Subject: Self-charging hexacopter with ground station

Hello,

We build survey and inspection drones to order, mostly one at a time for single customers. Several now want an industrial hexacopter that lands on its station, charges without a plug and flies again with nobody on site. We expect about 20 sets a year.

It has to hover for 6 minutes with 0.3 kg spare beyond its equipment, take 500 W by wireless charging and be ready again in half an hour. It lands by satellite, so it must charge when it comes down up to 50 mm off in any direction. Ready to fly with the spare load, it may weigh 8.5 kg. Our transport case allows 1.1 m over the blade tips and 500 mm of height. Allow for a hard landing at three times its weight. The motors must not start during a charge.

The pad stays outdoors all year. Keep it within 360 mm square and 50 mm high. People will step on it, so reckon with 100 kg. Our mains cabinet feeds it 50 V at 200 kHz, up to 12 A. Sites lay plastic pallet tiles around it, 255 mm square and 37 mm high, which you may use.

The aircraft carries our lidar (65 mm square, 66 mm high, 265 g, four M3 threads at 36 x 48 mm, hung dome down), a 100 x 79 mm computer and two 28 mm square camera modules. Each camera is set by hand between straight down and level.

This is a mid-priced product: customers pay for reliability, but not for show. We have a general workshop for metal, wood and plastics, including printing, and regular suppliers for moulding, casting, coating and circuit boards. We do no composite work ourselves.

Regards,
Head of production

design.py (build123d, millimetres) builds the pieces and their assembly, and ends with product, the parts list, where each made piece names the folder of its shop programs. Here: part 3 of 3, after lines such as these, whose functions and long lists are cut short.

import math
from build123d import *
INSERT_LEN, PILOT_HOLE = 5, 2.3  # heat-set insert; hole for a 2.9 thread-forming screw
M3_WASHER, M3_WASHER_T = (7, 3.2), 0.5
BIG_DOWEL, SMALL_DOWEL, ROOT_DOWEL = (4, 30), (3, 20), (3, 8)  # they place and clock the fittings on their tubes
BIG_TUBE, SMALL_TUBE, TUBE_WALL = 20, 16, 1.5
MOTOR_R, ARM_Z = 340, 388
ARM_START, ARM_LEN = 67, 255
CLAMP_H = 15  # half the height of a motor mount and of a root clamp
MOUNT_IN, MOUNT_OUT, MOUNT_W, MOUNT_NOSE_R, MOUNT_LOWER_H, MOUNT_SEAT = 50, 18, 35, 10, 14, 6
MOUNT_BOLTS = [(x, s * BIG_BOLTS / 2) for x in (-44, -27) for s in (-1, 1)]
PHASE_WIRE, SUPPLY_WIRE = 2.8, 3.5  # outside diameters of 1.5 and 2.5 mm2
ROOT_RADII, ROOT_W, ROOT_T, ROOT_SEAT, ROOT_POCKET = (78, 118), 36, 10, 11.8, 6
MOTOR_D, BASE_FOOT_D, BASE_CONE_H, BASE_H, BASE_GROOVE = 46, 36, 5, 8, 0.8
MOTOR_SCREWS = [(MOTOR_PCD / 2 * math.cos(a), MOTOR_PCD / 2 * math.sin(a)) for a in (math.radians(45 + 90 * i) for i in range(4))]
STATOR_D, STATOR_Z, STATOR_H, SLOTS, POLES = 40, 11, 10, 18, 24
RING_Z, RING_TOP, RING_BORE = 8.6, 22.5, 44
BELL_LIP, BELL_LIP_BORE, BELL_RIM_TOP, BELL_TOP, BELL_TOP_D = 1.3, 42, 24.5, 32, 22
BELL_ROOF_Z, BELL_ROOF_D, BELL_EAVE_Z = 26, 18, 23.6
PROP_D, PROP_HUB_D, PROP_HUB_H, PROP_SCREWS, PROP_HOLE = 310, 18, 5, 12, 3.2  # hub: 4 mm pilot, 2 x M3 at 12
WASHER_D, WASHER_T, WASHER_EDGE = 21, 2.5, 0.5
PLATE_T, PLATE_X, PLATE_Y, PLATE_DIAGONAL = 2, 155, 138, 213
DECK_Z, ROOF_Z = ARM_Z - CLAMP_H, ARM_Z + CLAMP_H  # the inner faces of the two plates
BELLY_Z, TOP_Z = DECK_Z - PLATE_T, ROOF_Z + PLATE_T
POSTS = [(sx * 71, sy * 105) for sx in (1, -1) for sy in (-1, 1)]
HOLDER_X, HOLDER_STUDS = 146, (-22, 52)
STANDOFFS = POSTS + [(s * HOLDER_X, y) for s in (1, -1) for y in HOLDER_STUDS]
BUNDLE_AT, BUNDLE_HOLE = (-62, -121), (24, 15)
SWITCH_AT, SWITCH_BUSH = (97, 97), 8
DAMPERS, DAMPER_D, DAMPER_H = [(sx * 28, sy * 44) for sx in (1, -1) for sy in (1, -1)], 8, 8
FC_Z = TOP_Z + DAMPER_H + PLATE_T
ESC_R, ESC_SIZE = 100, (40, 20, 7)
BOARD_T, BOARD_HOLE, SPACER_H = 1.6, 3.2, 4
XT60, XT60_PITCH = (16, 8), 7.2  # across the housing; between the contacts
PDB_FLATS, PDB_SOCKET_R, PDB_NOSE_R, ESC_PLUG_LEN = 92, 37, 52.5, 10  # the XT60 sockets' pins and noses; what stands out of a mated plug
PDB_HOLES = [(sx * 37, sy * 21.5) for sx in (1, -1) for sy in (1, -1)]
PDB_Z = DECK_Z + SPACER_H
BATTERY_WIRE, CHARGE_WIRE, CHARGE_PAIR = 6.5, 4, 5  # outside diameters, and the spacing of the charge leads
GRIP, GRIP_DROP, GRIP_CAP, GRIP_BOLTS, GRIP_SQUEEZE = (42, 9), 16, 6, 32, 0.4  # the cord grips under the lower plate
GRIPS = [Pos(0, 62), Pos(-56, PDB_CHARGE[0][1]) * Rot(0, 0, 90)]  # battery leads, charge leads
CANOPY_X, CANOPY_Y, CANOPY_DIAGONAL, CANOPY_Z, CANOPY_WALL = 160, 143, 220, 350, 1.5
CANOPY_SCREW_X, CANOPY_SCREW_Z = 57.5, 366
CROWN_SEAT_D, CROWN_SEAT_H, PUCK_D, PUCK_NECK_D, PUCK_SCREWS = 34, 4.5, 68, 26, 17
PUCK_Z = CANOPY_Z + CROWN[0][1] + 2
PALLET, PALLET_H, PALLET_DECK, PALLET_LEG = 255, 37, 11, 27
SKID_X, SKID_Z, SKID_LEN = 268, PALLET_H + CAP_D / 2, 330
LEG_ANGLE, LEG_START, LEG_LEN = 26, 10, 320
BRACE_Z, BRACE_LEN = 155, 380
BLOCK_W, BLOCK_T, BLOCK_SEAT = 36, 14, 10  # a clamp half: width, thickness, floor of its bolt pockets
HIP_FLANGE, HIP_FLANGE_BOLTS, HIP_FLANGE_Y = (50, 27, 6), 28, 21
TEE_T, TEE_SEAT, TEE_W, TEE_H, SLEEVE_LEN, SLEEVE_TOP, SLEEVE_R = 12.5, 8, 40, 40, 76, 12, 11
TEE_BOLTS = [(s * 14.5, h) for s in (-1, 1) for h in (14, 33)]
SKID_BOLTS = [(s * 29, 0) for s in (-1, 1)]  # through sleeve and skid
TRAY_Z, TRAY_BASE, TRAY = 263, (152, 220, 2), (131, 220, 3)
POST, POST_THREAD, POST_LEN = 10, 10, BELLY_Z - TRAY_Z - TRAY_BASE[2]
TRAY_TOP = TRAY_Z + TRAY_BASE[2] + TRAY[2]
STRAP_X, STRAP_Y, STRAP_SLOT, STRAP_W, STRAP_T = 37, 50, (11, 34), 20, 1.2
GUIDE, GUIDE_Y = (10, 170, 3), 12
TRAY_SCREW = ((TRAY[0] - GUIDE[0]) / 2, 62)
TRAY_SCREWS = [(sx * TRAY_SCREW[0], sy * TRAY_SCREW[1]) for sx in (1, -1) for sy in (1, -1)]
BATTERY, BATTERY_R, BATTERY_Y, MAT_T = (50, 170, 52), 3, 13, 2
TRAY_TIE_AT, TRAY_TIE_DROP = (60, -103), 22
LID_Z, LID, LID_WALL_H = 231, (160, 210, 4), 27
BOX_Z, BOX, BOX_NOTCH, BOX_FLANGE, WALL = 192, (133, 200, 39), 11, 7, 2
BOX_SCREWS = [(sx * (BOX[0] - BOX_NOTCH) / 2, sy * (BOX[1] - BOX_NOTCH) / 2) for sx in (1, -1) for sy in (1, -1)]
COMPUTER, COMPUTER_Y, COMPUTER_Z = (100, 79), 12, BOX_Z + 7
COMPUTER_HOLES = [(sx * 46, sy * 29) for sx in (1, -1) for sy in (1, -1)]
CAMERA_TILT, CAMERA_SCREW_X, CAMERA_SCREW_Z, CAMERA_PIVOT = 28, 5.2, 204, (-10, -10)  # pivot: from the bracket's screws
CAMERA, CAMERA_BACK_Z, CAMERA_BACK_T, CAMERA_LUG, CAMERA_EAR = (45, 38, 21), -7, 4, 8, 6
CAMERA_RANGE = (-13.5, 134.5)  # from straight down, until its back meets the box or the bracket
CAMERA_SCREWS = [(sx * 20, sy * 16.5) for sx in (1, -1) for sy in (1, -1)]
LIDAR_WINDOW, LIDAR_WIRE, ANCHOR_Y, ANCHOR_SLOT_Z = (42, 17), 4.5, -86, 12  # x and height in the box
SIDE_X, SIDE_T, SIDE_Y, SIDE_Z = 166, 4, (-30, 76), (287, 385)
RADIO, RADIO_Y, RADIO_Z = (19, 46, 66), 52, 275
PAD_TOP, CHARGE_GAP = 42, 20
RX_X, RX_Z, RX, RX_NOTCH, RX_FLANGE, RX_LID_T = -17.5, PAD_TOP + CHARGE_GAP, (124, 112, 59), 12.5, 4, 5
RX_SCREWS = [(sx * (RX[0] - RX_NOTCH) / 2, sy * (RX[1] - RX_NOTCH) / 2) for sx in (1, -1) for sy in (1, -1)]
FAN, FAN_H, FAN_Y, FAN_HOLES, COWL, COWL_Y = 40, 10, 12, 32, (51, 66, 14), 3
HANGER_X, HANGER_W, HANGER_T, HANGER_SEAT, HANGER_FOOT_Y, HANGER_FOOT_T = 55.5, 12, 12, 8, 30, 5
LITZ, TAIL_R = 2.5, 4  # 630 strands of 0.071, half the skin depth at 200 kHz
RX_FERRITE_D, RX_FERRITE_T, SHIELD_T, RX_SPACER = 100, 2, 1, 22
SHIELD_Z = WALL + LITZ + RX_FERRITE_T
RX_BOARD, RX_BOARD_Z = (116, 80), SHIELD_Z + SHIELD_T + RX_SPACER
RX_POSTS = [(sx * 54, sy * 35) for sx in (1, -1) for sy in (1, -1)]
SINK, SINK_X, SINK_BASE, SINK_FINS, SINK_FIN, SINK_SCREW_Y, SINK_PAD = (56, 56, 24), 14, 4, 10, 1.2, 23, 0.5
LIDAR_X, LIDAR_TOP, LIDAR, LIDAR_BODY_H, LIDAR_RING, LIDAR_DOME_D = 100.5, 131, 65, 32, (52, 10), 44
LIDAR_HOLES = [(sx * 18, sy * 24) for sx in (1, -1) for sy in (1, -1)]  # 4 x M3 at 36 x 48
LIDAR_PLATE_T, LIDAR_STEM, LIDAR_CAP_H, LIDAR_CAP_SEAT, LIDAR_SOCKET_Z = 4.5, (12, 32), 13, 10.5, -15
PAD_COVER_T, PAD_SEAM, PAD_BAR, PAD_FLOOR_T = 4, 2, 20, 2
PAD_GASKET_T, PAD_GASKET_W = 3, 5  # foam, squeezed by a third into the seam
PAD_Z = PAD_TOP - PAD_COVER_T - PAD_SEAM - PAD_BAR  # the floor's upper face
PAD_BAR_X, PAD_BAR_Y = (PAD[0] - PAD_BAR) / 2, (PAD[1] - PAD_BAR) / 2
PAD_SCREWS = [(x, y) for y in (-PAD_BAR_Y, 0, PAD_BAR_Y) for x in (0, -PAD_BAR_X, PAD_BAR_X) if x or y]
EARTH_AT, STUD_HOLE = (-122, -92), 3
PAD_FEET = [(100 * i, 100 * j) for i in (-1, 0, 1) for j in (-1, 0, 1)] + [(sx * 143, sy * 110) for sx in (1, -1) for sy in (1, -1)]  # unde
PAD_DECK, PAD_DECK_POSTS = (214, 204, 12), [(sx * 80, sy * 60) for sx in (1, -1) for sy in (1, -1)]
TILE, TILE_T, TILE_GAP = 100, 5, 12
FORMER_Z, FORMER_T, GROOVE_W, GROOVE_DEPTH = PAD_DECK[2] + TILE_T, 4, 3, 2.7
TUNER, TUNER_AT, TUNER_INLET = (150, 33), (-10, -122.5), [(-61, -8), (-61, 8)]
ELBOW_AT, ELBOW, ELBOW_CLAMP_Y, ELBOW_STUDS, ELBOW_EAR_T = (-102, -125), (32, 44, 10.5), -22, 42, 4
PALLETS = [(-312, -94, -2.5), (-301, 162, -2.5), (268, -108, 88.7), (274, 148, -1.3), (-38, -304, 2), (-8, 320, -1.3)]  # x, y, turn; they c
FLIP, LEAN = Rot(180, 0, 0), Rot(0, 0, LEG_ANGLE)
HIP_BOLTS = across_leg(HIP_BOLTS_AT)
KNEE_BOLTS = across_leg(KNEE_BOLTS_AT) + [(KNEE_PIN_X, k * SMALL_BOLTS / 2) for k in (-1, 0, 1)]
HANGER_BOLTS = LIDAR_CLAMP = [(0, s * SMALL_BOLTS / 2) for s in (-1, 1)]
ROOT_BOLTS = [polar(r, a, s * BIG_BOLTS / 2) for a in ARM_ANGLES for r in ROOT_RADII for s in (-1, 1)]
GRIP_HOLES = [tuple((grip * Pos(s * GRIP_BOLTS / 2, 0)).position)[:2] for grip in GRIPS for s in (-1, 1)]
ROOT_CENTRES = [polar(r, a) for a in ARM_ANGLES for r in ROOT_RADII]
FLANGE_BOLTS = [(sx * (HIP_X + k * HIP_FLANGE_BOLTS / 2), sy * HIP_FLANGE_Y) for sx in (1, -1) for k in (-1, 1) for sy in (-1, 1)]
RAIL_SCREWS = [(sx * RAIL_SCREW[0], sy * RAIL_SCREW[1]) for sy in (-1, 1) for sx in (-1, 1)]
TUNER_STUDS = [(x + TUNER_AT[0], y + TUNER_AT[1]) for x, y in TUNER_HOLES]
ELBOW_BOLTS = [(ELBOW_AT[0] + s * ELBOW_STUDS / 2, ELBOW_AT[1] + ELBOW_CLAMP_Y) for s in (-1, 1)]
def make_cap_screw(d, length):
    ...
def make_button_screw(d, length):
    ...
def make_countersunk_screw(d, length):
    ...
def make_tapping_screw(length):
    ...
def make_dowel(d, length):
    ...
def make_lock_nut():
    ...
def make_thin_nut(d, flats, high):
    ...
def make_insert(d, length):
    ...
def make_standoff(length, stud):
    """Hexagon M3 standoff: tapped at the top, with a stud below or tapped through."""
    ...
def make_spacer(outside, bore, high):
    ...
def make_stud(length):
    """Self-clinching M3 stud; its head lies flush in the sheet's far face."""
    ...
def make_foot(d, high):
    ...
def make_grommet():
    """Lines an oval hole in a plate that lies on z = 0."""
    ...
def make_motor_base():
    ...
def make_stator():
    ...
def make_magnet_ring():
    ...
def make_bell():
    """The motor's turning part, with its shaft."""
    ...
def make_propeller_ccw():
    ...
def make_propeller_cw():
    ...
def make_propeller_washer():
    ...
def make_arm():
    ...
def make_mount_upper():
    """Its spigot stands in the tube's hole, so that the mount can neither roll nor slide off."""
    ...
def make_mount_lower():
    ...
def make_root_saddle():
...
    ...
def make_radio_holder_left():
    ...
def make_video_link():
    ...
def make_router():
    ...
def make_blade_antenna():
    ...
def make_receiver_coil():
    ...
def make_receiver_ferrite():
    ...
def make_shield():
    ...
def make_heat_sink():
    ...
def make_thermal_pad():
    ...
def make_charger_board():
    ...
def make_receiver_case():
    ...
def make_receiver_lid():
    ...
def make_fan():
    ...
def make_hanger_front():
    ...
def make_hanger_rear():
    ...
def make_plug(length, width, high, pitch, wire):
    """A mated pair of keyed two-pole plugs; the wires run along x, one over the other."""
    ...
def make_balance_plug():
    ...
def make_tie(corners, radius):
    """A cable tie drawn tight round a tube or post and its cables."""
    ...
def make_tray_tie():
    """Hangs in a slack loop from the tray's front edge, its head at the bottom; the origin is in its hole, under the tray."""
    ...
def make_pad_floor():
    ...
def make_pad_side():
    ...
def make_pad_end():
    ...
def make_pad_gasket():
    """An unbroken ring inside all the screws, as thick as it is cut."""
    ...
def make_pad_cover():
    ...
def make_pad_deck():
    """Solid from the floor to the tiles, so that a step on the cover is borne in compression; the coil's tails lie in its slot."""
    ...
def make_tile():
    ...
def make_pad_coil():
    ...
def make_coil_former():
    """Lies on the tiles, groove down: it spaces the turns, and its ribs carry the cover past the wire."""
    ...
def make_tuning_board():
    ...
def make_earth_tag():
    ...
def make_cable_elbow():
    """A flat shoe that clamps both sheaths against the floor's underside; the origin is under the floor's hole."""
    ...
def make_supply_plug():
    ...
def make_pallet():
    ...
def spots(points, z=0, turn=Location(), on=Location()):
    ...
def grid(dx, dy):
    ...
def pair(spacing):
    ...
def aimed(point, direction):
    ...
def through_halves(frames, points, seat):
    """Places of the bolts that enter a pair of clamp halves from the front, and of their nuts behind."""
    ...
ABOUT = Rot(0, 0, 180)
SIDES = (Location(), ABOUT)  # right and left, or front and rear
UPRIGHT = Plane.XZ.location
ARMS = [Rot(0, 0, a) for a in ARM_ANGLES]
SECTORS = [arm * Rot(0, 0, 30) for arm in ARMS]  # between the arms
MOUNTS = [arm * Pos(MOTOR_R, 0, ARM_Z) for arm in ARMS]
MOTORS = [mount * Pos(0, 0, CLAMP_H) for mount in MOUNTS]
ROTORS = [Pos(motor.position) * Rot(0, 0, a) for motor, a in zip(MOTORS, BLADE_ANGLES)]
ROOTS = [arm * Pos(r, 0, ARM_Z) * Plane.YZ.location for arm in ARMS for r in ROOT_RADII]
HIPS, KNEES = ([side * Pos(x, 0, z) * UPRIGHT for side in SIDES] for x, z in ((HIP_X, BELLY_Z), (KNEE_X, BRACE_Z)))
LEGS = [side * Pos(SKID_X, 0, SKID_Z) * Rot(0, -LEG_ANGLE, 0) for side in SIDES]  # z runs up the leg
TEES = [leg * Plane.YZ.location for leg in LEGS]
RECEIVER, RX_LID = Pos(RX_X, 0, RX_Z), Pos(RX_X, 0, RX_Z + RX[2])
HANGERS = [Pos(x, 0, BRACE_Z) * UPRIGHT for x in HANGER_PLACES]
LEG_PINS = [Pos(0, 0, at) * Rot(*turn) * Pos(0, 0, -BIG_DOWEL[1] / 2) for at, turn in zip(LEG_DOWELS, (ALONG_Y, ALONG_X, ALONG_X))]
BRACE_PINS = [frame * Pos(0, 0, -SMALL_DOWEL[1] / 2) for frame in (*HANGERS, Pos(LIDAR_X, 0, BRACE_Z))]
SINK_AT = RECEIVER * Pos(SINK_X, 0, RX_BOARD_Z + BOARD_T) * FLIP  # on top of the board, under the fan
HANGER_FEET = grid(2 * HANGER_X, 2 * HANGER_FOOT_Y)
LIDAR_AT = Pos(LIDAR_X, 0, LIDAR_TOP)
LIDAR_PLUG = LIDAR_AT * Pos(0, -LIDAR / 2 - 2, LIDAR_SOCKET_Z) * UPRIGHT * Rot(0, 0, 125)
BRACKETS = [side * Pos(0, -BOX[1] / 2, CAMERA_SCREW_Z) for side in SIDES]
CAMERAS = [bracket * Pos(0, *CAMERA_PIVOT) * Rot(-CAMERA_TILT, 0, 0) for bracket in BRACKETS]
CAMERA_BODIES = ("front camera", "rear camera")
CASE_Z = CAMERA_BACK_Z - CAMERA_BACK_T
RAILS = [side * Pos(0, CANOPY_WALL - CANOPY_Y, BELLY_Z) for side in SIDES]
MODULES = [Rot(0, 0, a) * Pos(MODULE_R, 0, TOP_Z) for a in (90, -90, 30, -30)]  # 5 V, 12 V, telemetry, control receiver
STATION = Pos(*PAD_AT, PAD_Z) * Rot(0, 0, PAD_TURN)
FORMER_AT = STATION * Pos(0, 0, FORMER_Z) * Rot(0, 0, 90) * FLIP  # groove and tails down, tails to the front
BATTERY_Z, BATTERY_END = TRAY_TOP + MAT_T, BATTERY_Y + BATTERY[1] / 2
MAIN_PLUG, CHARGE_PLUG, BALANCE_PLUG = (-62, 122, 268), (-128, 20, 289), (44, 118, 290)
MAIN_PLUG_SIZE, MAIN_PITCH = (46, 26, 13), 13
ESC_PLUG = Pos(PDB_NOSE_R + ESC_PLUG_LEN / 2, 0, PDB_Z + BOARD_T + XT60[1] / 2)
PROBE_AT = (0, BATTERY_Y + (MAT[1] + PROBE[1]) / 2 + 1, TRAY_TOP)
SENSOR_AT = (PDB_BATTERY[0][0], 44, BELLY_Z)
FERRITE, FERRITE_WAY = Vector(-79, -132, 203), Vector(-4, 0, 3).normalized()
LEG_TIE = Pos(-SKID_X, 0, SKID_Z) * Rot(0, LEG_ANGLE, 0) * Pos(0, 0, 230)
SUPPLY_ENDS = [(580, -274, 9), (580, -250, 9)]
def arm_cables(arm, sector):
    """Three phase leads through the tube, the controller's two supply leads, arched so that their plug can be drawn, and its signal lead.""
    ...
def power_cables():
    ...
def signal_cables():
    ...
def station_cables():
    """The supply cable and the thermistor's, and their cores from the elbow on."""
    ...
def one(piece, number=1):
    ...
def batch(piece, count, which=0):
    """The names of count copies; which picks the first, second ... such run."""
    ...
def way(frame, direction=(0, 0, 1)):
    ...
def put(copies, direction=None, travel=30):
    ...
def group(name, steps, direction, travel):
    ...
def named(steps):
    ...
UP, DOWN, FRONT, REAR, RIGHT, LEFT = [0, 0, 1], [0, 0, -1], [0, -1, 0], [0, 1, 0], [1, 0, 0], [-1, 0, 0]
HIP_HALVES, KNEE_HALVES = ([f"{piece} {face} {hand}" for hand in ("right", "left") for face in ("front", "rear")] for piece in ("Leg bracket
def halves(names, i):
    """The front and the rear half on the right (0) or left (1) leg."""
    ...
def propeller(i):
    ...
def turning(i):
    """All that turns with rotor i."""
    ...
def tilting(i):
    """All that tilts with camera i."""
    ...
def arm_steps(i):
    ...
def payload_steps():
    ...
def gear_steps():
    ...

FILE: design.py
def aircraft_steps():
    steps = [put("Lower plate-1"), put("Bundle grommet-1", UP, 10), put(batch("Board spacer", 4), UP, 10), put("Distribution board-1", UP, 10), put(batch("Distribution screw", 4), UP, 20), put(batch("Distribution nut", 4), DOWN, 10),
             put(batch("Grip bolt", 4), UP), put(batch("Cord grip", 2), DOWN), put(batch("Cord grip cap", 2), DOWN, 15), put(batch("Grip nut", 4), DOWN, 10),
             put(batch("Speed controller", 6), UP, 10), put("Current sensor-1", DOWN, 10), put("Arming switch-1", UP, 20), put("Switch nut-1", DOWN, 20),
             *[put(one("Controller plug", i + 1), way(sector, RIGHT), 10) for i, sector in enumerate(SECTORS)],
             put(batch("Root saddle", 12), UP, 20), put(batch("Saddle screw", 24), DOWN, 15), put(batch("Root dowel", 6), UP, 20)]
    for i in (0, 1):
        rail = [put(one("Canopy rail", i + 1)), put(batch("Rail insert", 2, i), UP, 10), put(batch("Canopy insert", 2, i), (FRONT, REAR)[i], 10)]
        steps += group(f"rail {i + 1}", rail, DOWN, 15)
    steps += [put(batch("Rail screw", 4), UP, 15), *group("payload", payload_steps(), DOWN, 40), put(batch("Standoff", 4), UP, 15),
              *group("landing gear", gear_steps(), DOWN, 240), put(batch("Flange bolt", 8), UP, 20), put(batch("Flange nut", 8), DOWN, 110)]
    for i, (holder, radio, inward) in enumerate((("Radio holder right-1", "Video link-1", LEFT), ("Radio holder left-1", "Router-1", RIGHT))):
        side = [put(holder), put(batch("Holder insert", 2, i), UP, 10), put(radio, inward, 20)] + ([] if i else [put("Blade antenna-1", UP, 10)])
        steps += group(f"side radio {i + 1}", side, [-v for v in inward], 50)
    steps += [put(batch("Standoff", 4, 1), UP, 15)]
    for i in range(6):
        steps += group(f"arm {i + 1}", arm_steps(i), UP, 60)
    deck = [put("Upper plate-1"), put("Bundle grommet-2", UP, 10), put(batch("Damper", 4), UP, 15), put(batch("Damper nut", 4), DOWN, 10), put("Controller plate-1", UP, 10), put(batch("Damper screw", 4), UP, 15),
            put(["Flight controller-1", "Regulator 5V-1", "Regulator 12V-1", "Telemetry radio-1", "Control receiver-1"], UP, 10)]
    canopy = [put("Canopy-1"), put("Satellite antenna-1", UP, 10), put(batch("Antenna screw", 2), DOWN, 20)]
    return [*steps, put(batch("Root cap", 12), UP, 20), put(batch("Root bolt", 24), UP), *group("upper deck", deck, UP, 30), put(batch("Upper plate screw", 12), UP, 15), put(batch("Standoff screw", 8), UP, 15),
            *group("battery", [put("Battery-1"), put("Battery bumper-1", FRONT, 10)], FRONT, 220), {"put": batch("Battery strap", 2), "in_place": "threaded"},
            put(["Main plug-1", "Balance plug-1", "Charge plug-1"], REAR, 140), put("Ferrite clip-1", FRONT, 150), {"put": ["Leg tie-1", "Tray tie-1", *batch("Bundle tie", 2)], "in_place": "tied"},
            *group("canopy", canopy, UP, 130), put(batch("Canopy screw", 2), FRONT, 15), put(batch("Canopy screw", 2, 1), REAR, 15),
            put([propeller(i) for i in range(6)], UP, 15), put(batch("Propeller washer", 6), UP, 10), put(batch("Propeller screw", 12), UP, 20)]


def pad_steps():
    winding = [put("Coil former-1"), put("Pad coil-1", DOWN, 20)]
    return [put("Pad floor-1"), put([*batch("Tuner stud", 4), *batch("Deck stud", 4), "Earth stud-1"], DOWN, 12), put(batch("Elbow stud", 2), UP, 15), put("Bundle grommet-3", UP, 10),
            put(batch("Pad side", 2), UP, 10), put(batch("Pad end", 2), UP), put(batch("Floor screw", 8), DOWN, 15),
            put("Cable elbow-1", DOWN, 15), put(batch("Elbow nut", 2), DOWN, 15), put("Earth tag-1", UP), put("Earth nut-1", UP),
            put(batch("Tuner spacer", 4), UP), put("Tuning board-1", UP), put(batch("Tuner nut", 4), UP),
            put("Pad deck-1", UP), put(batch("Ferrite tile", 4), UP), *group("pad winding", winding, UP, 30),
            put(["Pad gasket-1", *batch("Cover spacer", 8)], UP, 10), put("Pad cover-1", UP, 10), put(["Black cover screw-1", *batch("Cover screw", 7)], UP, 20), put(batch("Pad foot", len(PAD_FEET)), DOWN, 10)]


def made(folder, material, finish, **more):
    return {"folder": folder, "material": material, "finish": finish, **more}


def bought(name, finish, material, grams, **more):
    return {"bought": name, "finish": finish, "material": material, "grams": grams, **more}


def thread(start, end, male=False, d=3, pitch=0.5):
    return {"male": male, "d": d, "pitch": pitch, "from": list(start), "to": list(end)}


def standoff_piece(length, stud):
    return bought(f"hexagon standoff M3 x {length}, male-female", "aluminium", "aluminium", round(length / 14, 1), threads=[thread((0, 0, length), (0, 0, length - min(8, length - 2))), thread((0, 0, 0), (0, 0, -stud), True)])


ALLOY, WEAVE, NYLON = "aluminium 6061-T6", "#232426 plastic", "#1d1d1f plastic"
# On the aircraft, every screw without a lock nut or a formed thread is set with thread lock.
# The mounts' bolts and the motors' screws take 0.25 N m: 14 MPa under their washers, which solid ASA bears for good.
FASTENERS = {
    "ISO7380 M3x6": ["Upper plate screw", "Damper screw", "Board screw", "Canopy screw", "Rail screw", "Computer screw"],
    "ISO7380 M3x8": ["Standoff screw", "Saddle screw", "Post screw", "Antenna screw", "Sink screw"],
    "ISO7380 M3x12": ["Propeller screw", "Distribution screw"],
    "ISO7380 M3x18": ["Fan screw"],
    "ISO7380 M3x25": ["Grip bolt"],
    "ISO7380 M4x10": ["Floor screw"],
    "ISO4762 M2x25": ["Camera screw"],
    "ISO4762 M3x8": ["Receiver screw", "Bracket screw"],
    "ISO4762 M3x10": ["Foot screw", "Lidar screw"],
    "ISO4762 M3x12": ["Motor screw", "Box screw"],
    "ISO4762 M3x14": ["Flange bolt"],
    "ISO4762 M3x20": ["Root bolt"],
    "ISO4762 M3x25": ["Bracket bolt", "Brace bolt", "Skid bolt", "Pivot bolt"],
    "ISO4762 M3x35": ["Mount bolt"],
    "ISO10642 M3x14": ["Tray screw"],
    "ISO10642 M4x14": ["Cover screw"],
    "ISO7089 M3": ["Motor washer", "Mount washer", "Foot washer", "Lidar washer"],
    "ISO2338 3x8": ["Root dowel"],
    "ISO2338 3x20": ["Brace dowel"],
    "ISO2338 4x30": ["Leg dowel"],
    "TAPPING 2.9x19": ["Tee screw", "Hanger screw", "Lidar cap screw"],
    "ISO10511 M3": ["Mount nut", "Bracket nut", "Brace nut", "Skid nut", "Flange nut", "Pivot nut", "Damper nut", "Distribution nut", "Grip nut", "Fan nut", "Earth nut", "Elbow nut"],
    "ISO4032 M3": ["Tuner nut"],
    "STUD M3x6": ["Deck stud"],
    "STUD M3x8": ["Earth stud"],
    "STUD M3x10": ["Tuner stud"],
    "STUD M3x12": ["Elbow stud"],
    "ISO4035 M8x0.75": ["Switch nut"],
    "INSERT M3x5": ["Rail insert", "Canopy insert", "Holder insert", "Runner insert", "Box insert", "Computer insert", "Bracket insert", "Shield insert", "Lid insert", "Foot insert"],
    "INSERT M2x4": ["Camera insert"],
    "FOOT 20x14": ["Pad foot"],
}

def pieces():
    motor, lidar = "brushless outrunner motor 4010, 475 rpm/V, 22.2 V 30 A, balanced", "lidar 360 degrees, 65 x 65 x 66, 12 V 6.5 W"
    carbon = lambda d, length, grams: bought(f"woven carbon-fibre tube {d} x {d - 2 * TUBE_WALL:g}, cut to {length} and drilled", WEAVE, "carbon fibre", grams)
    printed = ["Canopy rail", *HIP_HALVES, *KNEE_HALVES, "Tee outer", "Tee inner", "Computer lid", "Computer box", "Camera bracket", "Camera back", "Camera case",
               "Lidar bracket", "Lidar cap", "Radio holder right", "Radio holder left", "Receiver case", "Receiver lid", "Hanger front", "Hanger rear", "Cord grip", "Cord grip cap", "Cable elbow"]
    folder = lambda name: name.lower().replace(" ", "_")
    return {
        **{name: made(folder(name), "PA12", NYLON) for name in printed},
        "Arm": carbon(BIG_TUBE, ARM_LEN, 34), "Leg": carbon(BIG_TUBE, LEG_LEN, 43), "Skid": carbon(SMALL_TUBE, SKID_LEN, 35), "Brace": carbon(SMALL_TUBE, BRACE_LEN, 40),
        **{name: made(folder(name), ALLOY, "black anodised aluminium") for name in ("Lower plate", "Upper plate")},
        "Controller plate": made("controller_plate", "phenolic laminate", WEAVE),
        **{name: made(folder(name), "ASA", "#202022 plastic") for name in ("Mount upper", "Mount lower")},
        "Propeller washer": made("propeller_washer", ALLOY, "aluminium"),
        **{name: made(folder(name), ALLOY, "black anodised aluminium") for name in ("Root saddle", "Root cap", "Post")},
        **{name: made(folder(name), "aluminium 5052-H32", "aluminium") for name in ("Tray base", "Shield", "Pad floor")},
        **{name: made(folder(name), "FR4", "green plastic") for name in ("Distribution board", "Charger board", "Tuning board")},
        **{name: made(folder(name), "ABS", "black plastic") for name in ("Pad side", "Pad end", "Pad deck", "Coil former")},
        "Canopy": made("canopy", "PA12", "#403e3d plastic"),
        **{name: made(folder(name), "ABS", "#e4e4e6 plastic") for name in ("Battery tray", "Tray guide")},
        "Heat sink": made("heat_sink", "aluminium 6063-T6", "aluminium"),
        "Pad cover": made("pad_cover", "ASA", "white plastic"),
        "Pad gasket": made("pad_gasket", "foam", "black rubber"),
        "Motor base": bought(motor, "aluminium", "aluminium", 28, threads=[thread((x, y, 0), (x, y, BASE_H)) for x, y in MOTOR_SCREWS]),
        "Stator": bought(motor, "copper", "copper", 58),
        "Bell": bought(motor, "aluminium", "aluminium", 18, threads=[thread((x, 0, BELL_TOP), (x, 0, BELL_ROOF_Z)) for x, _ in pair(PROP_SCREWS)]),
        "Magnet ring": bought(motor, "#161616 paint", "steel", 27),
        "Propeller CW": bought("carbon propeller 12.2 x 5.5 inch, clockwise", "#6e6d70 plastic", "carbon fibre", 16),
        "Propeller CCW": bought("carbon propeller 12.2 x 5.5 inch, anticlockwise", "#6e6d70 plastic", "carbon fibre", 16),
        "Speed controller": bought("brushless speed controller 6S 40 A", "black plastic", "plastic", 26),
        "Flight controller": bought("flight controller on its carrier, 5 V 3 W", "#e2701c plastic", "plastic", 75),
        "Regulator 5V": bought("step-down regulator 5 V 5 A", "#274b8f plastic", "plastic", 18),
        "Regulator 12V": bought("step-down regulator 12 V 5 A", "#274b8f plastic", "plastic", 20),
        "Telemetry radio": bought("telemetry radio 920 MHz, 5 V 0.5 W", "black plastic", "plastic", 16),
        "Control receiver": bought("remote control receiver 2.4 GHz, 5 V 0.3 W", "black plastic", "plastic", 12),
        "Arming switch": bought("push button 24 V 1 A, bush M8 x 0.75", "black plastic", "plastic", 4, threads=[thread((0, 0, 0), (0, 0, 8), True, SWITCH_BUSH, 0.75)]),
        "Current sensor": bought("Hall current sensor 200 A, 5 V", "#274b8f plastic", "plastic", 18),
        "Satellite antenna": bought("RTK satellite antenna and compass, 68 mm, 5 V 1 W", "#25282d plastic", "plastic", 58, threads=[thread((x, 0, 0), (x, 0, 6)) for x, _ in pair(PUCK_SCREWS)]),
        "Damper": bought("rubber bobbin mount 8 x 8, M3 male-female", "black rubber", "steel", 1.5, threads=[thread((0, 0, DAMPER_H), (0, 0, DAMPER_H - 5)), thread((0, 0, 0), (0, 0, -6.5), True)]),
        "Standoff": standoff_piece(2 * CLAMP_H, 7), "Board standoff": standoff_piece(RX_SPACER, 6),
        "Board spacer": bought("nylon spacer 6 x 3.2 x 4", "white plastic", "PA6", 0.1), "Tuner spacer": bought("nylon spacer 6 x 3.2 x 4", "white plastic", "PA6", 0.1),
        "Cover spacer": bought("nylon spacer 8 x 4.3 x 2", "black plastic", "PA6", 0.1),
        "Bundle grommet": bought("oval rubber grommet for a 24 x 15 hole in 2 mm sheet", "black rubber", "rubber", 1),
        "Earth tag": bought("ring terminal M3 with toothed face, 1.5 mm2", "tinned copper", "copper", 0.6),
        "Skid cap": bought("rubber end cap for 16 mm tube", "black rubber", "rubber", 5),
        # It is charged unattended and the charger only reads the cells, so the pack must bring its own balancer and guard
        "Battery": bought("lithium polymer battery 6S 22.2 V 7 Ah 35C, 3C charge, protected pack with balancer and thermistor", "#59606c plastic", "plastic", 980),
        "Battery bumper": bought("self-adhesive foam pad 36 x 40 x 2", "black rubber", "foam", 0.5),
        "Battery mat": bought("self-adhesive non-slip mat 44 x 138 x 2", "black rubber", "foam", 4),
        "Battery probe": bought("film thermistor NTC 10k on a self-adhesive foam pad", "black rubber", "foam", 0.5),
        "Battery strap": bought("hook-and-loop strap 20 x 300", "black fabric", "fabric", 6),
        "Computer": bought("companion computer with heat sink and fan, 12 V 15 W", "#2c2f33 plastic", "aluminium", 175),
        "Camera": bought("USB camera module 28 x 28 with lens, 5 V 1 W", "black plastic", "plastic", 12),
        "Lidar": bought(lidar, "#a9adb0 paint", "aluminium", 240, threads=[*[thread((x, y, 0), (x, y, -7)) for x, y in LIDAR_HOLES],
                                                                         thread((0, -LIDAR / 2 - 1.5, LIDAR_SOCKET_Z), (0, -LIDAR / 2 - 9, LIDAR_SOCKET_Z), True, 12, 1)]),
        "Lidar dome": bought(lidar, "#1f7f92 plastic", "PC", 25),
        "Lidar cable head": bought("angled M12 plug, 12 poles, with moulded splitter for power and data", "black plastic", "PVC", 30, threads=[thread((0, 0, 0), (0, 0, 8), False, 12, 1)]),
        "Ferrite clip": bought("clip-on ferrite for 5 mm cable", "black plastic", "ferrite", 20),
        "Video link": bought("video link radio, 5 V 4 W", "#b9b7b0 paint", "aluminium", 70),
        "Router": bought("mobile router, 5 V 3 W", "#b5a996 plastic", "plastic", 60),
        "Blade antenna": bought("self-adhesive flat antenna 30 x 30", "white plastic", "plastic", 4),
        "Receiver ferrite": bought("slotted ferrite disc 100 x 2", "#303033 paint", "ferrite", 72),
        "Receiver coil": bought("self-bonded flat coil of litz wire 630 x 0.071, 8 turns, 8 uH on ferrite, 20 A", "copper", "copper", 42),
        "Pad coil": bought("litz wire 630 x 0.071, served and sleeved, 4 m, 20 A", "copper", "copper", 92),
        "Thermal pad": bought("thermal pad 56 x 56 x 0.5", "#9aa6b8 rubber", "silicone", 4),
        "Fan": bought("fan 40 x 40 x 10, 24 V 1.5 W", "black plastic", "plastic", 15),
        "Main plug": bought("two-pole anti-spark plug and socket, 8 mm contacts, 120 A, 200 A for a minute", "#e0a030 plastic", "PA6", 42),
        "Controller plug": bought("XT60 plug, 60 A", "#e0a030 plastic", "PA6", 3.5),
        "Charge plug": bought("XT60 plug and socket, 60 A", "#e0a030 plastic", "PA6", 7),
        "Balance plug": bought("seven-pin XH balance plug and socket", "#dcdad2 plastic", "PA6", 2),
        "Leg tie": bought("cable tie 4.4 x 150", "white plastic", "PA6", 1, flexible=True),
        "Tray tie": bought("cable tie 2.5 x 100", "white plastic", "PA6", 0.3, flexible=True),
        "Bundle tie": bought("cable tie 4.4 x 120", "black plastic", "PA6", 0.6, flexible=True),
        "Anchor tie": bought("cable tie 4.4 x 120", "black plastic", "PA6", 0.6, flexible=True),
        "Ferrite tile": bought("ferrite tile 100 x 100 x 5", "#303033 paint", "ferrite", 240),
        "Supply plug": bought("round power plug 30 A, to the pad's supply", "black plastic", "PA6", 20),
        "Sensor plug": bought("round signal plug, 4 poles, to the pad's supply", "black plastic", "PA6", 15),
        "Pallet": bought("plastic pallet tile 255 x 255 x 37", "#26272a plastic", "PP", 270, prop=True),  # site goods that the skids land on, no part of aircraft or pad
        "Black cover screw": {"bought": "ISO10642 M4x14", "finish": "blackened steel"},
        **{name: {"bought": size, **({"finish": "stainless steel"} if size.startswith("ISO") else {})} for size, names in FASTENERS.items() for name in names},
    }


def joins():
    found = []
    each = lambda copies, host, how: found.extend([copy, host, how] for copy in copies)
    for i in range(6):
        n = i + 1
        each([one("Root dowel", n)], one("Root saddle", 2 * n - 1), "press")
        each([one("Mount upper", n), one("Mount lower", n), *batch("Root saddle", 2, i), *batch("Root cap", 2, i)], one("Arm", n), "clamp")
    for i in (0, 1):
        n = i + 1
        hip, knee, tee = halves(HIP_HALVES, i), halves(KNEE_HALVES, i), [one("Tee outer", n), one("Tee inner", n)]
        each(hip + knee + tee, one("Leg", n), "clamp")
        each([*knee, one("Hanger front", n), one("Hanger rear", n)], "Brace-1", "clamp")
        each(tee, one("Skid", n), "clamp")
        each(batch("Leg dowel", 3, i), one("Leg", n), "glue")
        each(batch("Skid cap", 2, i), one("Skid", n), "press")
        each(batch("Rail insert", 2, i) + batch("Canopy insert", 2, i), one("Canopy rail", n), "press")
        each(batch("Camera insert", 4, i), one("Camera back", n), "press")
        each(batch("Holder insert", 2, i), ("Radio holder right-1", "Radio holder left-1")[i], "press")
    each(["Lidar bracket-1", "Lidar cap-1"], "Brace-1", "clamp")
    each(batch("Brace dowel", 3), "Brace-1", "glue")
    each(batch("Runner insert", 4) + batch("Box insert", 4), "Computer lid-1", "press")
    each(batch("Bracket insert", 4) + batch("Computer insert", 4), "Computer box-1", "press")
    each(batch("Shield insert", 4), "Receiver case-1", "press")
    each(batch("Lid insert", 4) + batch("Foot insert", 4), "Receiver lid-1", "press")
    for i, plate in enumerate(("Lower plate-1", "Upper plate-1", "Pad floor-1")):
        each([one("Bundle grommet", i + 1)], plate, "snap")  # the rubber lip is folded through the hole
    each(batch("Speed controller", 6) + ["Current sensor-1"], "Lower plate-1", "glue")
    each(["Regulator 5V-1", "Regulator 12V-1", "Telemetry radio-1", "Control receiver-1"], "Upper plate-1", "glue")
    each(["Flight controller-1"], "Controller plate-1", "glue")
    each(["Video link-1", "Blade antenna-1"], "Radio holder right-1", "glue")
    each(["Router-1"], "Radio holder left-1", "glue")
    each(["Battery mat-1", "Battery probe-1"], "Battery tray-1", "glue")
    each(["Battery bumper-1"], "Battery-1", "glue")
    for strap in batch("Battery strap", 2):  # closed by hook and loop
        each(["Battery-1", "Tray base-1"], strap, "tie")
    each(["Leg tie-1"], "Leg-2", "tie")
    each(["Tray tie-1"], "Tray base-1", "tie")
    each(batch("Bundle tie", 2), "Post-3", "tie")
    each(["Anchor tie-1"], "Computer box-1", "tie")
    each(["Receiver case-1", "Receiver ferrite-1"], "Receiver coil-1", "glue")  # potted in silicone
    each(["Receiver ferrite-1"], "Shield-1", "glue")  # a silicone that leads the coil's heat to the shield
    each(["Receiver coil-1"], "Charger board-1", "solder")
    each([*batch("Tuner stud", 4), *batch("Deck stud", 4), *batch("Elbow stud", 2), "Earth stud-1"], "Pad floor-1", "press")
    for bar in batch("Pad end", 2):
        each(batch("Pad side", 2), bar, "glue")  # solvent cement seals the frame's corners
    each([*batch("Pad side", 2), *batch("Pad end", 2), "Pad deck-1"], "Pad floor-1", "glue")  # bedded in sealant
    each(batch("Pad side", 2), "Pad gasket-1", "glue")
    each(batch("Ferrite tile", 4), "Pad deck-1", "glue")
    each([*batch("Ferrite tile", 4), "Pad coil-1"], "Coil former-1", "glue")
    each(["Pad coil-1"], "Tuning board-1", "solder")
    each(batch("Pad foot", len(PAD_FEET)), "Pad floor-1", "glue")
    return found


if __name__ == "__main__":
    button = {length: make_button_screw(3, length) for length in (6, 8, 12, 18, 25)}
    cap = {length: make_cap_screw(3, length) for length in (8, 10, 12, 14, 20, 25, 35)}
    nut, insert, spacer, module, cover_screw = make_lock_nut(), make_insert(3, INSERT_LEN), make_spacer(6, BOARD_HOLE, SPACER_H), make_module(), make_countersunk_screw(4, 14)
    hip_bolts, hip_nuts = through_halves(HIPS, HIP_BOLTS, BLOCK_SEAT)
    knee_bolts, knee_nuts = through_halves(KNEES, KNEE_BOLTS, BLOCK_SEAT)
    washer = make_spacer(*M3_WASHER, M3_WASHER_T)
    clamp_screw, pivot, board_top = make_tapping_screw(19), CAMERA_LUG / 2 + CAMERA_EAR, RX_BOARD_Z + BOARD_T

    def copies(piece, places):
        return [place * piece for place in places]

    def on_each(frames, places):
        return [frame * place for frame in frames for place in places]

    assembly = Compound(children=[
        *copies(make_motor_base(), MOTORS),  # Motor base
        *copies(make_stator(), on_each(MOTORS, [Pos(0, 0, STATOR_Z)])),  # Stator
        *copies(make_bell(), ROTORS),  # Bell
        *copies(make_magnet_ring(), on_each(ROTORS, [Pos(0, 0, RING_Z)])),  # Magnet ring
        *copies(make_propeller_cw(), on_each(ROTORS[0::2], [Pos(0, 0, BELL_TOP)])),  # Propeller CW
        *copies(make_propeller_ccw(), on_each(ROTORS[1::2], [Pos(0, 0, BELL_TOP)])),  # Propeller CCW
        *copies(make_propeller_washer(), on_each(ROTORS, [Pos(0, 0, BELL_TOP + PROP_HUB_H)])),  # Propeller washer
        *copies(button[12], on_each(ROTORS, spots(pair(PROP_SCREWS), BELL_TOP + PROP_HUB_H + WASHER_T))),  # Propeller screw
        *copies(washer, on_each(MOTORS, spots(MOTOR_SCREWS, -MOUNT_SEAT, FLIP))),  # Motor washer
        *copies(cap[12], on_each(MOTORS, spots(MOTOR_SCREWS, -MOUNT_SEAT - M3_WASHER_T, FLIP))),  # Motor screw
        *copies(make_mount_upper(), MOUNTS),  # Mount upper
        *copies(make_mount_lower(), MOUNTS),  # Mount lower
        *copies(washer, on_each(MOUNTS, spots(MOUNT_BOLTS, CLAMP_H) + spots(MOUNT_BOLTS, -MOUNT_LOWER_H, FLIP))),  # Mount washer
        *copies(cap[35], on_each(MOUNTS, spots(MOUNT_BOLTS, CLAMP_H + M3_WASHER_T))),  # Mount bolt
        *copies(nut, on_each(MOUNTS, spots(MOUNT_BOLTS, -MOUNT_LOWER_H - M3_WASHER_T, FLIP))),  # Mount nut
        *copies(make_arm(), on_each(ARMS, [Pos(ARM_START, 0, ARM_Z)])),  # Arm
        *copies(make_root_saddle(), on_each(ROOTS, [ABOUT])),  # Root saddle
        *copies(make_dowel(*ROOT_DOWEL), on_each(ARMS, [Pos(ROOT_RADII[0], 0, DECK_Z)])),  # Root dowel
        *copies(make_root_cap(), ROOTS),  # Root cap
        *copies(cap[20], spots(ROOT_BOLTS, ARM_Z + ROOT_SEAT)),  # Root bolt
        *copies(button[6], spots(ROOT_CENTRES, TOP_Z)),  # Upper plate screw
        *copies(button[8], spots(ROOT_BOLTS, BELLY_Z, FLIP)),  # Saddle screw

        Pos(0, 0, BELLY_Z) * make_lower_plate(),  # Lower plate-1
        Pos(0, 0, ROOF_Z) * make_upper_plate(),  # Upper plate-1
        *copies(make_standoff(2 * CLAMP_H, 7), spots(STANDOFFS, DECK_Z)),  # Standoff
        *copies(button[8], spots(STANDOFFS, TOP_Z)),  # Standoff screw
        Pos(0, 0, PDB_Z) * make_distribution_board(),  # Distribution board-1
        *copies(spacer, spots(PDB_HOLES, DECK_Z)),  # Board spacer
        *copies(button[12], spots(PDB_HOLES, PDB_Z + BOARD_T)),  # Distribution screw
        *copies(nut, spots(PDB_HOLES, BELLY_Z, FLIP)),  # Distribution nut
        *copies(make_cord_grip(), on_each(GRIPS, [Pos(0, 0, BELLY_Z - GRIP_DROP)])),  # Cord grip
        *copies(make_cord_grip_cap(), on_each(GRIPS, [Pos(0, 0, BELLY_Z - GRIP_DROP) * FLIP])),  # Cord grip cap
        *copies(button[25], spots(GRIP_HOLES, DECK_Z)),  # Grip bolt
        *copies(nut, on_each(GRIPS, spots(pair(GRIP_BOLTS), BELLY_Z - GRIP_DROP - GRIP_CAP / 2, FLIP))),  # Grip nut
        *copies(make_grommet(), [Pos(*BUNDLE_AT, BELLY_Z), Pos(*BUNDLE_AT, ROOF_Z), STATION * Pos(*ELBOW_AT, -PAD_FLOOR_T)]),  # Bundle grommet
        *copies(make_speed_controller(), on_each(SECTORS, [Pos(ESC_R, 0, DECK_Z)])),  # Speed controller
        *copies(make_plug(ESC_PLUG_LEN, *XT60, XT60_PITCH, SUPPLY_WIRE), on_each(SECTORS, [ESC_PLUG * Rot(90, 0, 0)])),  # Controller plug
        Pos(SENSOR_AT) * make_current_sensor(),  # Current sensor-1
        Pos(*SWITCH_AT, DECK_Z) * FLIP * make_arming_switch(),  # Arming switch-1
        Pos(*SWITCH_AT, BELLY_Z) * FLIP * make_thin_nut(SWITCH_BUSH, 13, 4),  # Switch nut-1
        *copies(make_damper(), spots(DAMPERS, TOP_Z)),  # Damper
        *copies(nut, spots(DAMPERS, ROOF_Z, FLIP)),  # Damper nut
        *copies(button[6], spots(DAMPERS, FC_Z)),  # Damper screw
        Pos(0, 0, FC_Z - PLATE_T) * make_controller_plate(),  # Controller plate-1
        Pos(0, 0, FC_Z) * make_flight_controller(),  # Flight controller-1
        MODULES[0] * module,  # Regulator 5V-1
        MODULES[1] * module,  # Regulator 12V-1
        MODULES[2] * module,  # Telemetry radio-1
        MODULES[3] * module,  # Control receiver-1

        Pos(0, 0, CANOPY_Z) * make_canopy(),  # Canopy-1
        Pos(0, 0, PUCK_Z) * make_satellite_antenna(),  # Satellite antenna-1
        *copies(button[8], spots(pair(PUCK_SCREWS), PUCK_Z - CROWN_SEAT_H, FLIP)),  # Antenna screw
        *copies(make_canopy_rail(), RAILS),  # Canopy rail
        *copies(insert, spots(RAIL_SCREWS, BELLY_Z)),  # Rail insert
        *copies(button[6], spots(RAIL_SCREWS, DECK_Z)),  # Rail screw
        *copies(insert, on_each(RAILS, spots(pair(2 * CANOPY_SCREW_X), CANOPY_SCREW_Z - BELLY_Z, UPRIGHT))),  # Canopy insert
        *copies(button[6], on_each(SIDES, spots(pair(2 * CANOPY_SCREW_X), CANOPY_SCREW_Z, UPRIGHT, Pos(0, -CANOPY_Y)))),  # Canopy screw

        *copies(make_leg(), on_each(LEGS, [Pos(0, 0, LEG_START) * Rot(0, -90, 0)])),  # Leg
        *copies(make_dowel(*BIG_DOWEL), on_each(LEGS, LEG_PINS)),  # Leg dowel
        HIPS[0] * make_leg_bracket_front_right(),  # Leg bracket front right-1
        HIPS[0] * make_leg_bracket_rear_right(),  # Leg bracket rear right-1
        HIPS[1] * make_leg_bracket_front_left(),  # Leg bracket front left-1
        HIPS[1] * make_leg_bracket_rear_left(),  # Leg bracket rear left-1
        *copies(cap[25], hip_bolts),  # Bracket bolt
        *copies(nut, hip_nuts),  # Bracket nut
        *copies(cap[14], spots(FLANGE_BOLTS, DECK_Z)),  # Flange bolt
        *copies(nut, spots(FLANGE_BOLTS, BELLY_Z - HIP_FLANGE[2], FLIP)),  # Flange nut
        Pos(-BRACE_LEN / 2, 0, BRACE_Z) * make_brace(),  # Brace-1
        *copies(make_dowel(*SMALL_DOWEL), BRACE_PINS),  # Brace dowel
        KNEES[0] * make_brace_clamp_front_right(),  # Brace clamp front right-1
        KNEES[0] * make_brace_clamp_rear_right(),  # Brace clamp rear right-1
        KNEES[1] * make_brace_clamp_front_left(),  # Brace clamp front left-1
        KNEES[1] * make_brace_clamp_rear_left(),  # Brace clamp rear left-1
        *copies(cap[25], knee_bolts),  # Brace bolt
        *copies(nut, knee_nuts),  # Brace nut
        *copies(make_tee_outer(), TEES),  # Tee outer
        *copies(make_tee_inner(), on_each(TEES, [Rot(0, 180, 0)])),  # Tee inner
        *copies(clamp_screw, on_each(TEES, spots(TEE_BOLTS, TEE_SEAT))),  # Tee screw
        *copies(cap[25], on_each(TEES, spots(SKID_BOLTS, BLOCK_SEAT))),  # Skid bolt
        *copies(nut, on_each(TEES, spots(SKID_BOLTS, -BLOCK_SEAT, FLIP))),  # Skid nut
        *copies(make_skid(), on_each(TEES, [Pos(-SKID_LEN / 2, 0)])),  # Skid
        *copies(make_skid_cap(), on_each(TEES, [Pos(s * SKID_LEN / 2, 0) * Rot(0, s * 90, 0) for s in (1, -1)])),  # Skid cap

        *copies(make_post(), spots(POSTS, BELLY_Z - POST_LEN)),  # Post
        *copies(button[8], spots(POSTS, TRAY_Z, FLIP)),  # Post screw
        Pos(0, 0, TRAY_Z) * make_tray_base(),  # Tray base-1
        Pos(0, 0, TRAY_Z + TRAY_BASE[2]) * make_battery_tray(),  # Battery tray-1
        *copies(make_tray_guide(), spots(pair(2 * TRAY_SCREW[0]), TRAY_TOP + GUIDE[2])),  # Tray guide
        *copies(make_countersunk_screw(3, 14), spots(TRAY_SCREWS, TRAY_TOP + GUIDE[2])),  # Tray screw
        Pos(0, BATTERY_Y, TRAY_TOP) * make_battery_mat(),  # Battery mat-1
        Pos(PROBE_AT) * make_battery_probe(),  # Battery probe-1
        Pos(0, BATTERY_Y, BATTERY_Z) * make_battery(),  # Battery-1
        Pos(0, BATTERY_END - BATTERY[1], BATTERY_Z + BATTERY[2] / 2) * UPRIGHT * make_battery_bumper(),  # Battery bumper-1
        *copies(make_strap(), spots([(0, -STRAP_Y), (0, STRAP_Y)], TRAY_Z)),  # Battery strap
        Pos(0, 0, LID_Z) * make_computer_lid(),  # Computer lid-1
        *copies(insert, spots(TRAY_SCREWS, TRAY_Z)),  # Runner insert
        *copies(insert, spots(BOX_SCREWS, LID_Z, FLIP)),  # Box insert
        Pos(0, 0, BOX_Z) * make_computer_box(),  # Computer box-1
        *copies(cap[12], spots(BOX_SCREWS, LID_Z - BOX_FLANGE, FLIP)),  # Box screw
        Pos(0, COMPUTER_Y, COMPUTER_Z) * make_computer(),  # Computer-1
        *copies(insert, spots(COMPUTER_HOLES, COMPUTER_Z, on=Pos(0, COMPUTER_Y))),  # Computer insert
        *copies(button[6], spots(COMPUTER_HOLES, COMPUTER_Z + BOARD_T, on=Pos(0, COMPUTER_Y))),  # Computer screw
        Pos(LIDAR_WINDOW[0], ANCHOR_Y, BOX_Z + ANCHOR_SLOT_Z) * UPRIGHT * make_tie([(-6.3, 0.75), (6.3, 0.75), (5.3, 6.5), (-5.3, 6.5)], 0.75),  # Anchor tie-1

        *copies(make_camera_bracket(), BRACKETS),  # Camera bracket
        *copies(insert, on_each(BRACKETS, spots(pair(2 * CAMERA_SCREW_X), 0, UPRIGHT))),  # Bracket insert
        *copies(cap[8], on_each(BRACKETS, spots(pair(2 * CAMERA_SCREW_X), 0, UPRIGHT, Pos(0, -4)))),  # Bracket screw
        *copies(make_camera_back(), CAMERAS),  # Camera back
        *copies(make_insert(2, CAMERA_BACK_T), on_each(CAMERAS, spots(CAMERA_SCREWS, CASE_Z, FLIP))),  # Camera insert
        *copies(make_camera_case(), on_each(CAMERAS, [Pos(0, 0, CASE_Z)])),  # Camera case
        *copies(make_camera(), on_each(CAMERAS, [Pos(0, 0, CASE_Z - 6)])),  # Camera
        *copies(make_cap_screw(2, 25), on_each(CAMERAS, spots(CAMERA_SCREWS, CASE_Z - CAMERA[2], FLIP))),  # Camera screw
        *copies(cap[25], on_each(CAMERAS, [Pos(-pivot, 0) * Rot(0, -90, 0)])),  # Pivot bolt
        *copies(nut, on_each(CAMERAS, [Pos(pivot, 0) * Rot(0, 90, 0)])),  # Pivot nut
        LIDAR_AT * make_lidar(),  # Lidar-1
        LIDAR_AT * Pos(0, 0, -LIDAR_BODY_H - LIDAR_RING[1]) * make_lidar_dome(),  # Lidar dome-1
        LIDAR_PLUG * make_lidar_cable_head(),  # Lidar cable head-1
        LIDAR_AT * make_lidar_bracket(),  # Lidar bracket-1
        *copies(washer, spots(LIDAR_HOLES, LIDAR_PLATE_T, on=LIDAR_AT)),  # Lidar washer
        *copies(cap[10], spots(LIDAR_HOLES, LIDAR_PLATE_T + M3_WASHER_T, on=LIDAR_AT)),  # Lidar screw
        Pos(LIDAR_X, 0, BRACE_Z) * make_lidar_cap(),  # Lidar cap-1
        *copies(clamp_screw, spots(LIDAR_CLAMP, BRACE_Z + LIDAR_CAP_SEAT, on=Pos(LIDAR_X, 0))),  # Lidar cap screw
        Pos(HOLDER_X, 0, BELLY_Z) * make_radio_holder_right(),  # Radio holder right-1
        Pos(-HOLDER_X, 0, BELLY_Z) * make_radio_holder_left(),  # Radio holder left-1
        *copies(insert, spots(STANDOFFS[4:], BELLY_Z)),  # Holder insert
        Pos(SIDE_X - RADIO[0] / 2, RADIO_Y, RADIO_Z) * make_video_link(),  # Video link-1
        Pos(RADIO[0] / 2 - SIDE_X, RADIO_Y, RADIO_Z) * make_router(),  # Router-1
        Pos(SIDE_X + SIDE_T / 2, 20, SIDE_Z[1]) * make_blade_antenna(),  # Blade antenna-1

        RECEIVER * make_receiver_case(),  # Receiver case-1
        RECEIVER * Pos(0, 0, WALL + LITZ / 2) * make_receiver_coil(),  # Receiver coil-1
        RECEIVER * Pos(0, 0, WALL + LITZ) * make_receiver_ferrite(),  # Receiver ferrite-1
        RECEIVER * Pos(0, 0, SHIELD_Z) * make_shield(),  # Shield-1
        *copies(insert, spots(RX_POSTS, SHIELD_Z, on=RECEIVER)),  # Shield insert
        *copies(make_standoff(RX_SPACER, 6), spots(RX_POSTS, SHIELD_Z + SHIELD_T, on=RECEIVER)),  # Board standoff
        RECEIVER * Pos(0, 0, RX_BOARD_Z) * make_charger_board(),  # Charger board-1
        *copies(button[6], spots(RX_POSTS, board_top, on=RECEIVER)),  # Board screw
        SINK_AT * make_thermal_pad(),  # Thermal pad-1
        SINK_AT * Pos(0, 0, -SINK_PAD) * make_heat_sink(),  # Heat sink-1
        *copies(button[8], spots([(SINK_X, -SINK_SCREW_Y), (SINK_X, SINK_SCREW_Y)], RX_BOARD_Z, FLIP, RECEIVER)),  # Sink screw
        RX_LID * make_receiver_lid(),  # Receiver lid-1
        *copies(insert, spots(RX_SCREWS, 0, FLIP, RX_LID)),  # Lid insert
        *copies(cap[8], spots(RX_SCREWS, -RX_FLANGE, FLIP, RX_LID)),  # Receiver screw
        RX_LID * Pos(0, FAN_Y, RX_LID_T + COWL[2] - WALL) * make_fan(),  # Fan-1
        *copies(button[18], spots(grid(FAN_HOLES, FAN_HOLES), RX_LID_T + COWL[2], on=RX_LID * Pos(0, FAN_Y))),  # Fan screw
        *copies(nut, spots(grid(FAN_HOLES, FAN_HOLES), RX_LID_T + COWL[2] - WALL - FAN_H, FLIP, RX_LID * Pos(0, FAN_Y))),  # Fan nut
        *copies(make_hanger_front(), HANGERS),  # Hanger front
        *copies(make_hanger_rear(), on_each(HANGERS, [Rot(0, 180, 0)])),  # Hanger rear
        *copies(clamp_screw, on_each(HANGERS, spots(HANGER_BOLTS, HANGER_SEAT))),  # Hanger screw
        *copies(insert, spots(HANGER_FEET, 0, FLIP, RX_LID)),  # Foot insert
        *copies(washer, spots(HANGER_FEET, RX_LID_T + HANGER_FOOT_T, on=RX_LID)),  # Foot washer
        *copies(cap[10], spots(HANGER_FEET, RX_LID_T + HANGER_FOOT_T + M3_WASHER_T, on=RX_LID)),  # Foot screw

        Pos(MAIN_PLUG) * make_plug(*MAIN_PLUG_SIZE, MAIN_PITCH, BATTERY_WIRE),  # Main plug-1

        Pos(CHARGE_PLUG) * make_plug(26, *XT60, XT60_PITCH, CHARGE_WIRE),  # Charge plug-1
        Pos(BALANCE_PLUG) * make_balance_plug(),  # Balance plug-1
        aimed(FERRITE, FERRITE_WAY) * make_ferrite_clip(),  # Ferrite clip-1
        LEG_TIE * make_tie([(0, 0), (-6, 4), (-2, 7)], BIG_TUBE / 2),  # Leg tie-1
        Pos(*TRAY_TIE_AT, TRAY_Z) * make_tray_tie(),  # Tray tie-1
        *copies(make_tie([(4.5, 4.5), (-4.5, 4.5), (-15, -14), (-10, -28), (0, -28), (8, -16)], 0.75), [Pos(*POSTS[2], z) for z in (291, 310)]),  # Bundle tie

        STATION * make_pad_floor(),  # Pad floor-1
        *copies(make_pad_side(), spots(pair(2 * PAD_BAR_X), 0, Rot(0, 0, 90), STATION)),  # Pad side
        *copies(make_pad_end(), spots([(0, -PAD_BAR_Y), (0, PAD_BAR_Y)], on=STATION)),  # Pad end
        *copies(make_button_screw(4, 10), spots(PAD_SCREWS, -PAD_FLOOR_T, FLIP, STATION)),  # Floor screw
        STATION * Pos(0, 0, PAD_BAR + (PAD_SEAM - PAD_GASKET_T) / 2) * make_pad_gasket(),  # Pad gasket-1
        *copies(make_spacer(8, 4.3, PAD_SEAM), spots(PAD_SCREWS, PAD_BAR, on=STATION)),  # Cover spacer
        STATION * Pos(0, 0, PAD_TOP - PAD_Z) * make_pad_cover(),  # Pad cover-1
        STATION * Pos(*PAD_SCREWS[0], PAD_TOP - PAD_Z) * cover_screw,  # Black cover screw-1
        *copies(cover_screw, spots(PAD_SCREWS[1:], PAD_TOP - PAD_Z, on=STATION)),  # Cover screw
        *copies(make_foot(20, PAD_Z - PAD_FLOOR_T), spots(PAD_FEET, -PAD_FLOOR_T, on=STATION)),  # Pad foot
        *copies(make_stud(6), spots(PAD_DECK_POSTS, -PAD_FLOOR_T, on=STATION)),  # Deck stud
        STATION * make_pad_deck(),  # Pad deck-1
        *copies(make_tile(), spots(grid(TILE + TILE_GAP, TILE + 0.5), PAD_DECK[2], on=STATION)),  # Ferrite tile
        FORMER_AT * Pos(0, 0, LITZ / 2 - GROOVE_DEPTH) * make_pad_coil(),  # Pad coil-1
        FORMER_AT * make_coil_former(),  # Coil former-1
        STATION * Pos(*TUNER_AT, SPACER_H) * make_tuning_board(),  # Tuning board-1
        *copies(make_stud(10), spots(TUNER_STUDS, -PAD_FLOOR_T, on=STATION)),  # Tuner stud
        *copies(spacer, spots(TUNER_STUDS, on=STATION)),  # Tuner spacer
        *copies(make_thin_nut(3, 5.5, 2.4), spots(TUNER_STUDS, SPACER_H + BOARD_T, on=STATION)),  # Tuner nut
        STATION * Pos(*EARTH_AT, -PAD_FLOOR_T) * make_stud(8),  # Earth stud-1
        STATION * Pos(EARTH_AT) * Rot(0, 0, -90) * make_earth_tag(),  # Earth tag-1
        STATION * Pos(*EARTH_AT, 0.8) * nut,  # Earth nut-1
        STATION * Pos(*ELBOW_AT, -PAD_FLOOR_T) * make_cable_elbow(),  # Cable elbow-1
        *copies(make_stud(12), spots(ELBOW_BOLTS, 0, FLIP, STATION)),  # Elbow stud
        *copies(nut, spots(ELBOW_BOLTS, -PAD_FLOOR_T - ELBOW_EAR_T, FLIP, STATION)),  # Elbow nut
        aimed(SUPPLY_ENDS[0], RIGHT) * make_supply_plug(),  # Supply plug-1
        aimed(SUPPLY_ENDS[1], RIGHT) * make_supply_plug(),  # Sensor plug-1
        *copies(make_pallet(), [Pos(x, y) * Rot(0, 0, turn) for x, y, turn in PALLETS]),  # Pallet
    ])

    aircraft = aircraft_steps()
    rotors = {f"rotor {i + 1}": turning(i) for i in range(6)}
    cameras = {name: tilting(i) for i, name in enumerate(CAMERA_BODIES)}
    moving = {copy for names in (rotors | cameras).values() for copy in names}

    def spin(turns):
        return {name: 360 * turns for name in rotors}

    product = {
        "name": "Industrial hexacopter with wireless charging",
        "yearly": 20,
        "pieces": pieces(),
        "bodies": {"station": ["Pad floor-1"], "airframe": [copy for copy in named(aircraft) if copy not in moving], **rotors, **cameras},
        "joins": joins(),
        "joints": [
            {"name": "climb", "type": "slide", "on": "station", "moves": "airframe", "at": [0, 0, PALLET_H], "axis": UP, "range": [0, 250], "loose": True},
            *[{"name": name, "type": "hinge", "on": "airframe", "moves": name, "at": list(MOTORS[i].position), "axis": UP if i % 2 else DOWN} for i, name in enumerate(rotors)],
            *[{"name": name + " tilt", "type": "hinge", "on": "airframe", "moves": name, "at": list(CAMERAS[i].position), "axis": way(SIDES[i], LEFT), "range": [end - CAMERA_TILT for end in CAMERA_RANGE],
               "holds_by": [one("Camera bracket", i + 1), one("Camera back", i + 1)]} for i, name in enumerate(cameras)],  # set by hand, and clamped by the pivot bolt
        ],
        # 0.02 N m an ampere: 18 A and 21 N of thrust at 9,000 rpm, 30 A for a short time. A hover takes 0.19 N m at 6,700 rpm.
        "drives": [{"joint": name, "by": [one("Motor base", i + 1), one("Bell", i + 1)], "rated": 0.35, "peak": 0.6, "speed": 54000, "brake": False} for i, name in enumerate(rotors)],
        "tools": [{"on": "Tray base-1", "at": [0, 0, TRAY_Z], "payload_kg": 0.3}],
        "balances": True,
        "beside": batch("Pallet", 2, 2),  # the front and the rear one carry nothing
        # Rails: battery 22.2 V, 245 A at most; 48 A in a hover, 108 A at the drives' rating and 180 A at their peak, by the main plug and 10 mm2 leads through
        # the current sensor to the distribution board; from there by a 40 A fuse, an XT60 and 2.5 mm2 to each speed controller, and by a 4 A fuse to each regulator.
        # Pad: 50 V, 12 A at 200 kHz from its cabinet, by the thick screened cable and a 20 A fuse to the tuning board, which holds the pad coil at 15 A
        # whatever the load. The thin cable brings the pad's thermistor to the cabinet, which switches off when the pad is hot or no power is taken.
        # Charge rail, 25.1 V 20 A: receiver coil, charger board (constant current, then constant voltage), 4 mm2 leads, XT60, and a 30 A fuse on the distribution board.
        # Motors 1 to 6: their speed controller, three phase leads of 1.5 mm2 in the arm; each controller's signal lead goes to the flight controller.
        # The motors have no brake and no encoder. The arming switch and the remote cut stop all six drives through the flight
        # controller, which also lands on a low battery, and will not arm while the current sensor shows a charge.
        # 5 V 5 A: flight controller, and from its sockets antenna, current sensor, telemetry radio and control receiver.
        # 12 V 5 A: computer (lead through the ferrite), and from it the lidar (splitter), both cameras, the video link and the router (USB, power and data);
        # the sleeved bundle links it to the flight controller. Fan: 25 V from the charger board, which also reads the cells through the balance lead,
        # and the thermistor under the battery through a lead of its own.
        "cables": [*[cable for arm, sector in zip(ARMS, SECTORS) for cable in arm_cables(arm, sector)], *power_cables(), *signal_cables(), *station_cables()],
        "order": [*pad_steps(), put(batch("Pallet", 6), UP, 50), put(["Supply plug-1", "Sensor plug-1"], UP, 20), *group("aircraft", aircraft, UP, 100)],
        "show": [{"move": spin(2), "seconds": 1, "steady": True}, {"move": spin(8) | {"climb": 200}, "seconds": 2}, {"move": spin(11), "seconds": 1, "steady": True},
                 {"move": spin(17) | {"climb": 0}, "seconds": 2}, {"move": spin(18), "seconds": 0.6}],
        "spec": {"grams": 11000, "volts": 22.2, "loads": [{"on": one("Bell", i + 1), "newtons": 26, "way": UP} for i in range(6)]},
    }
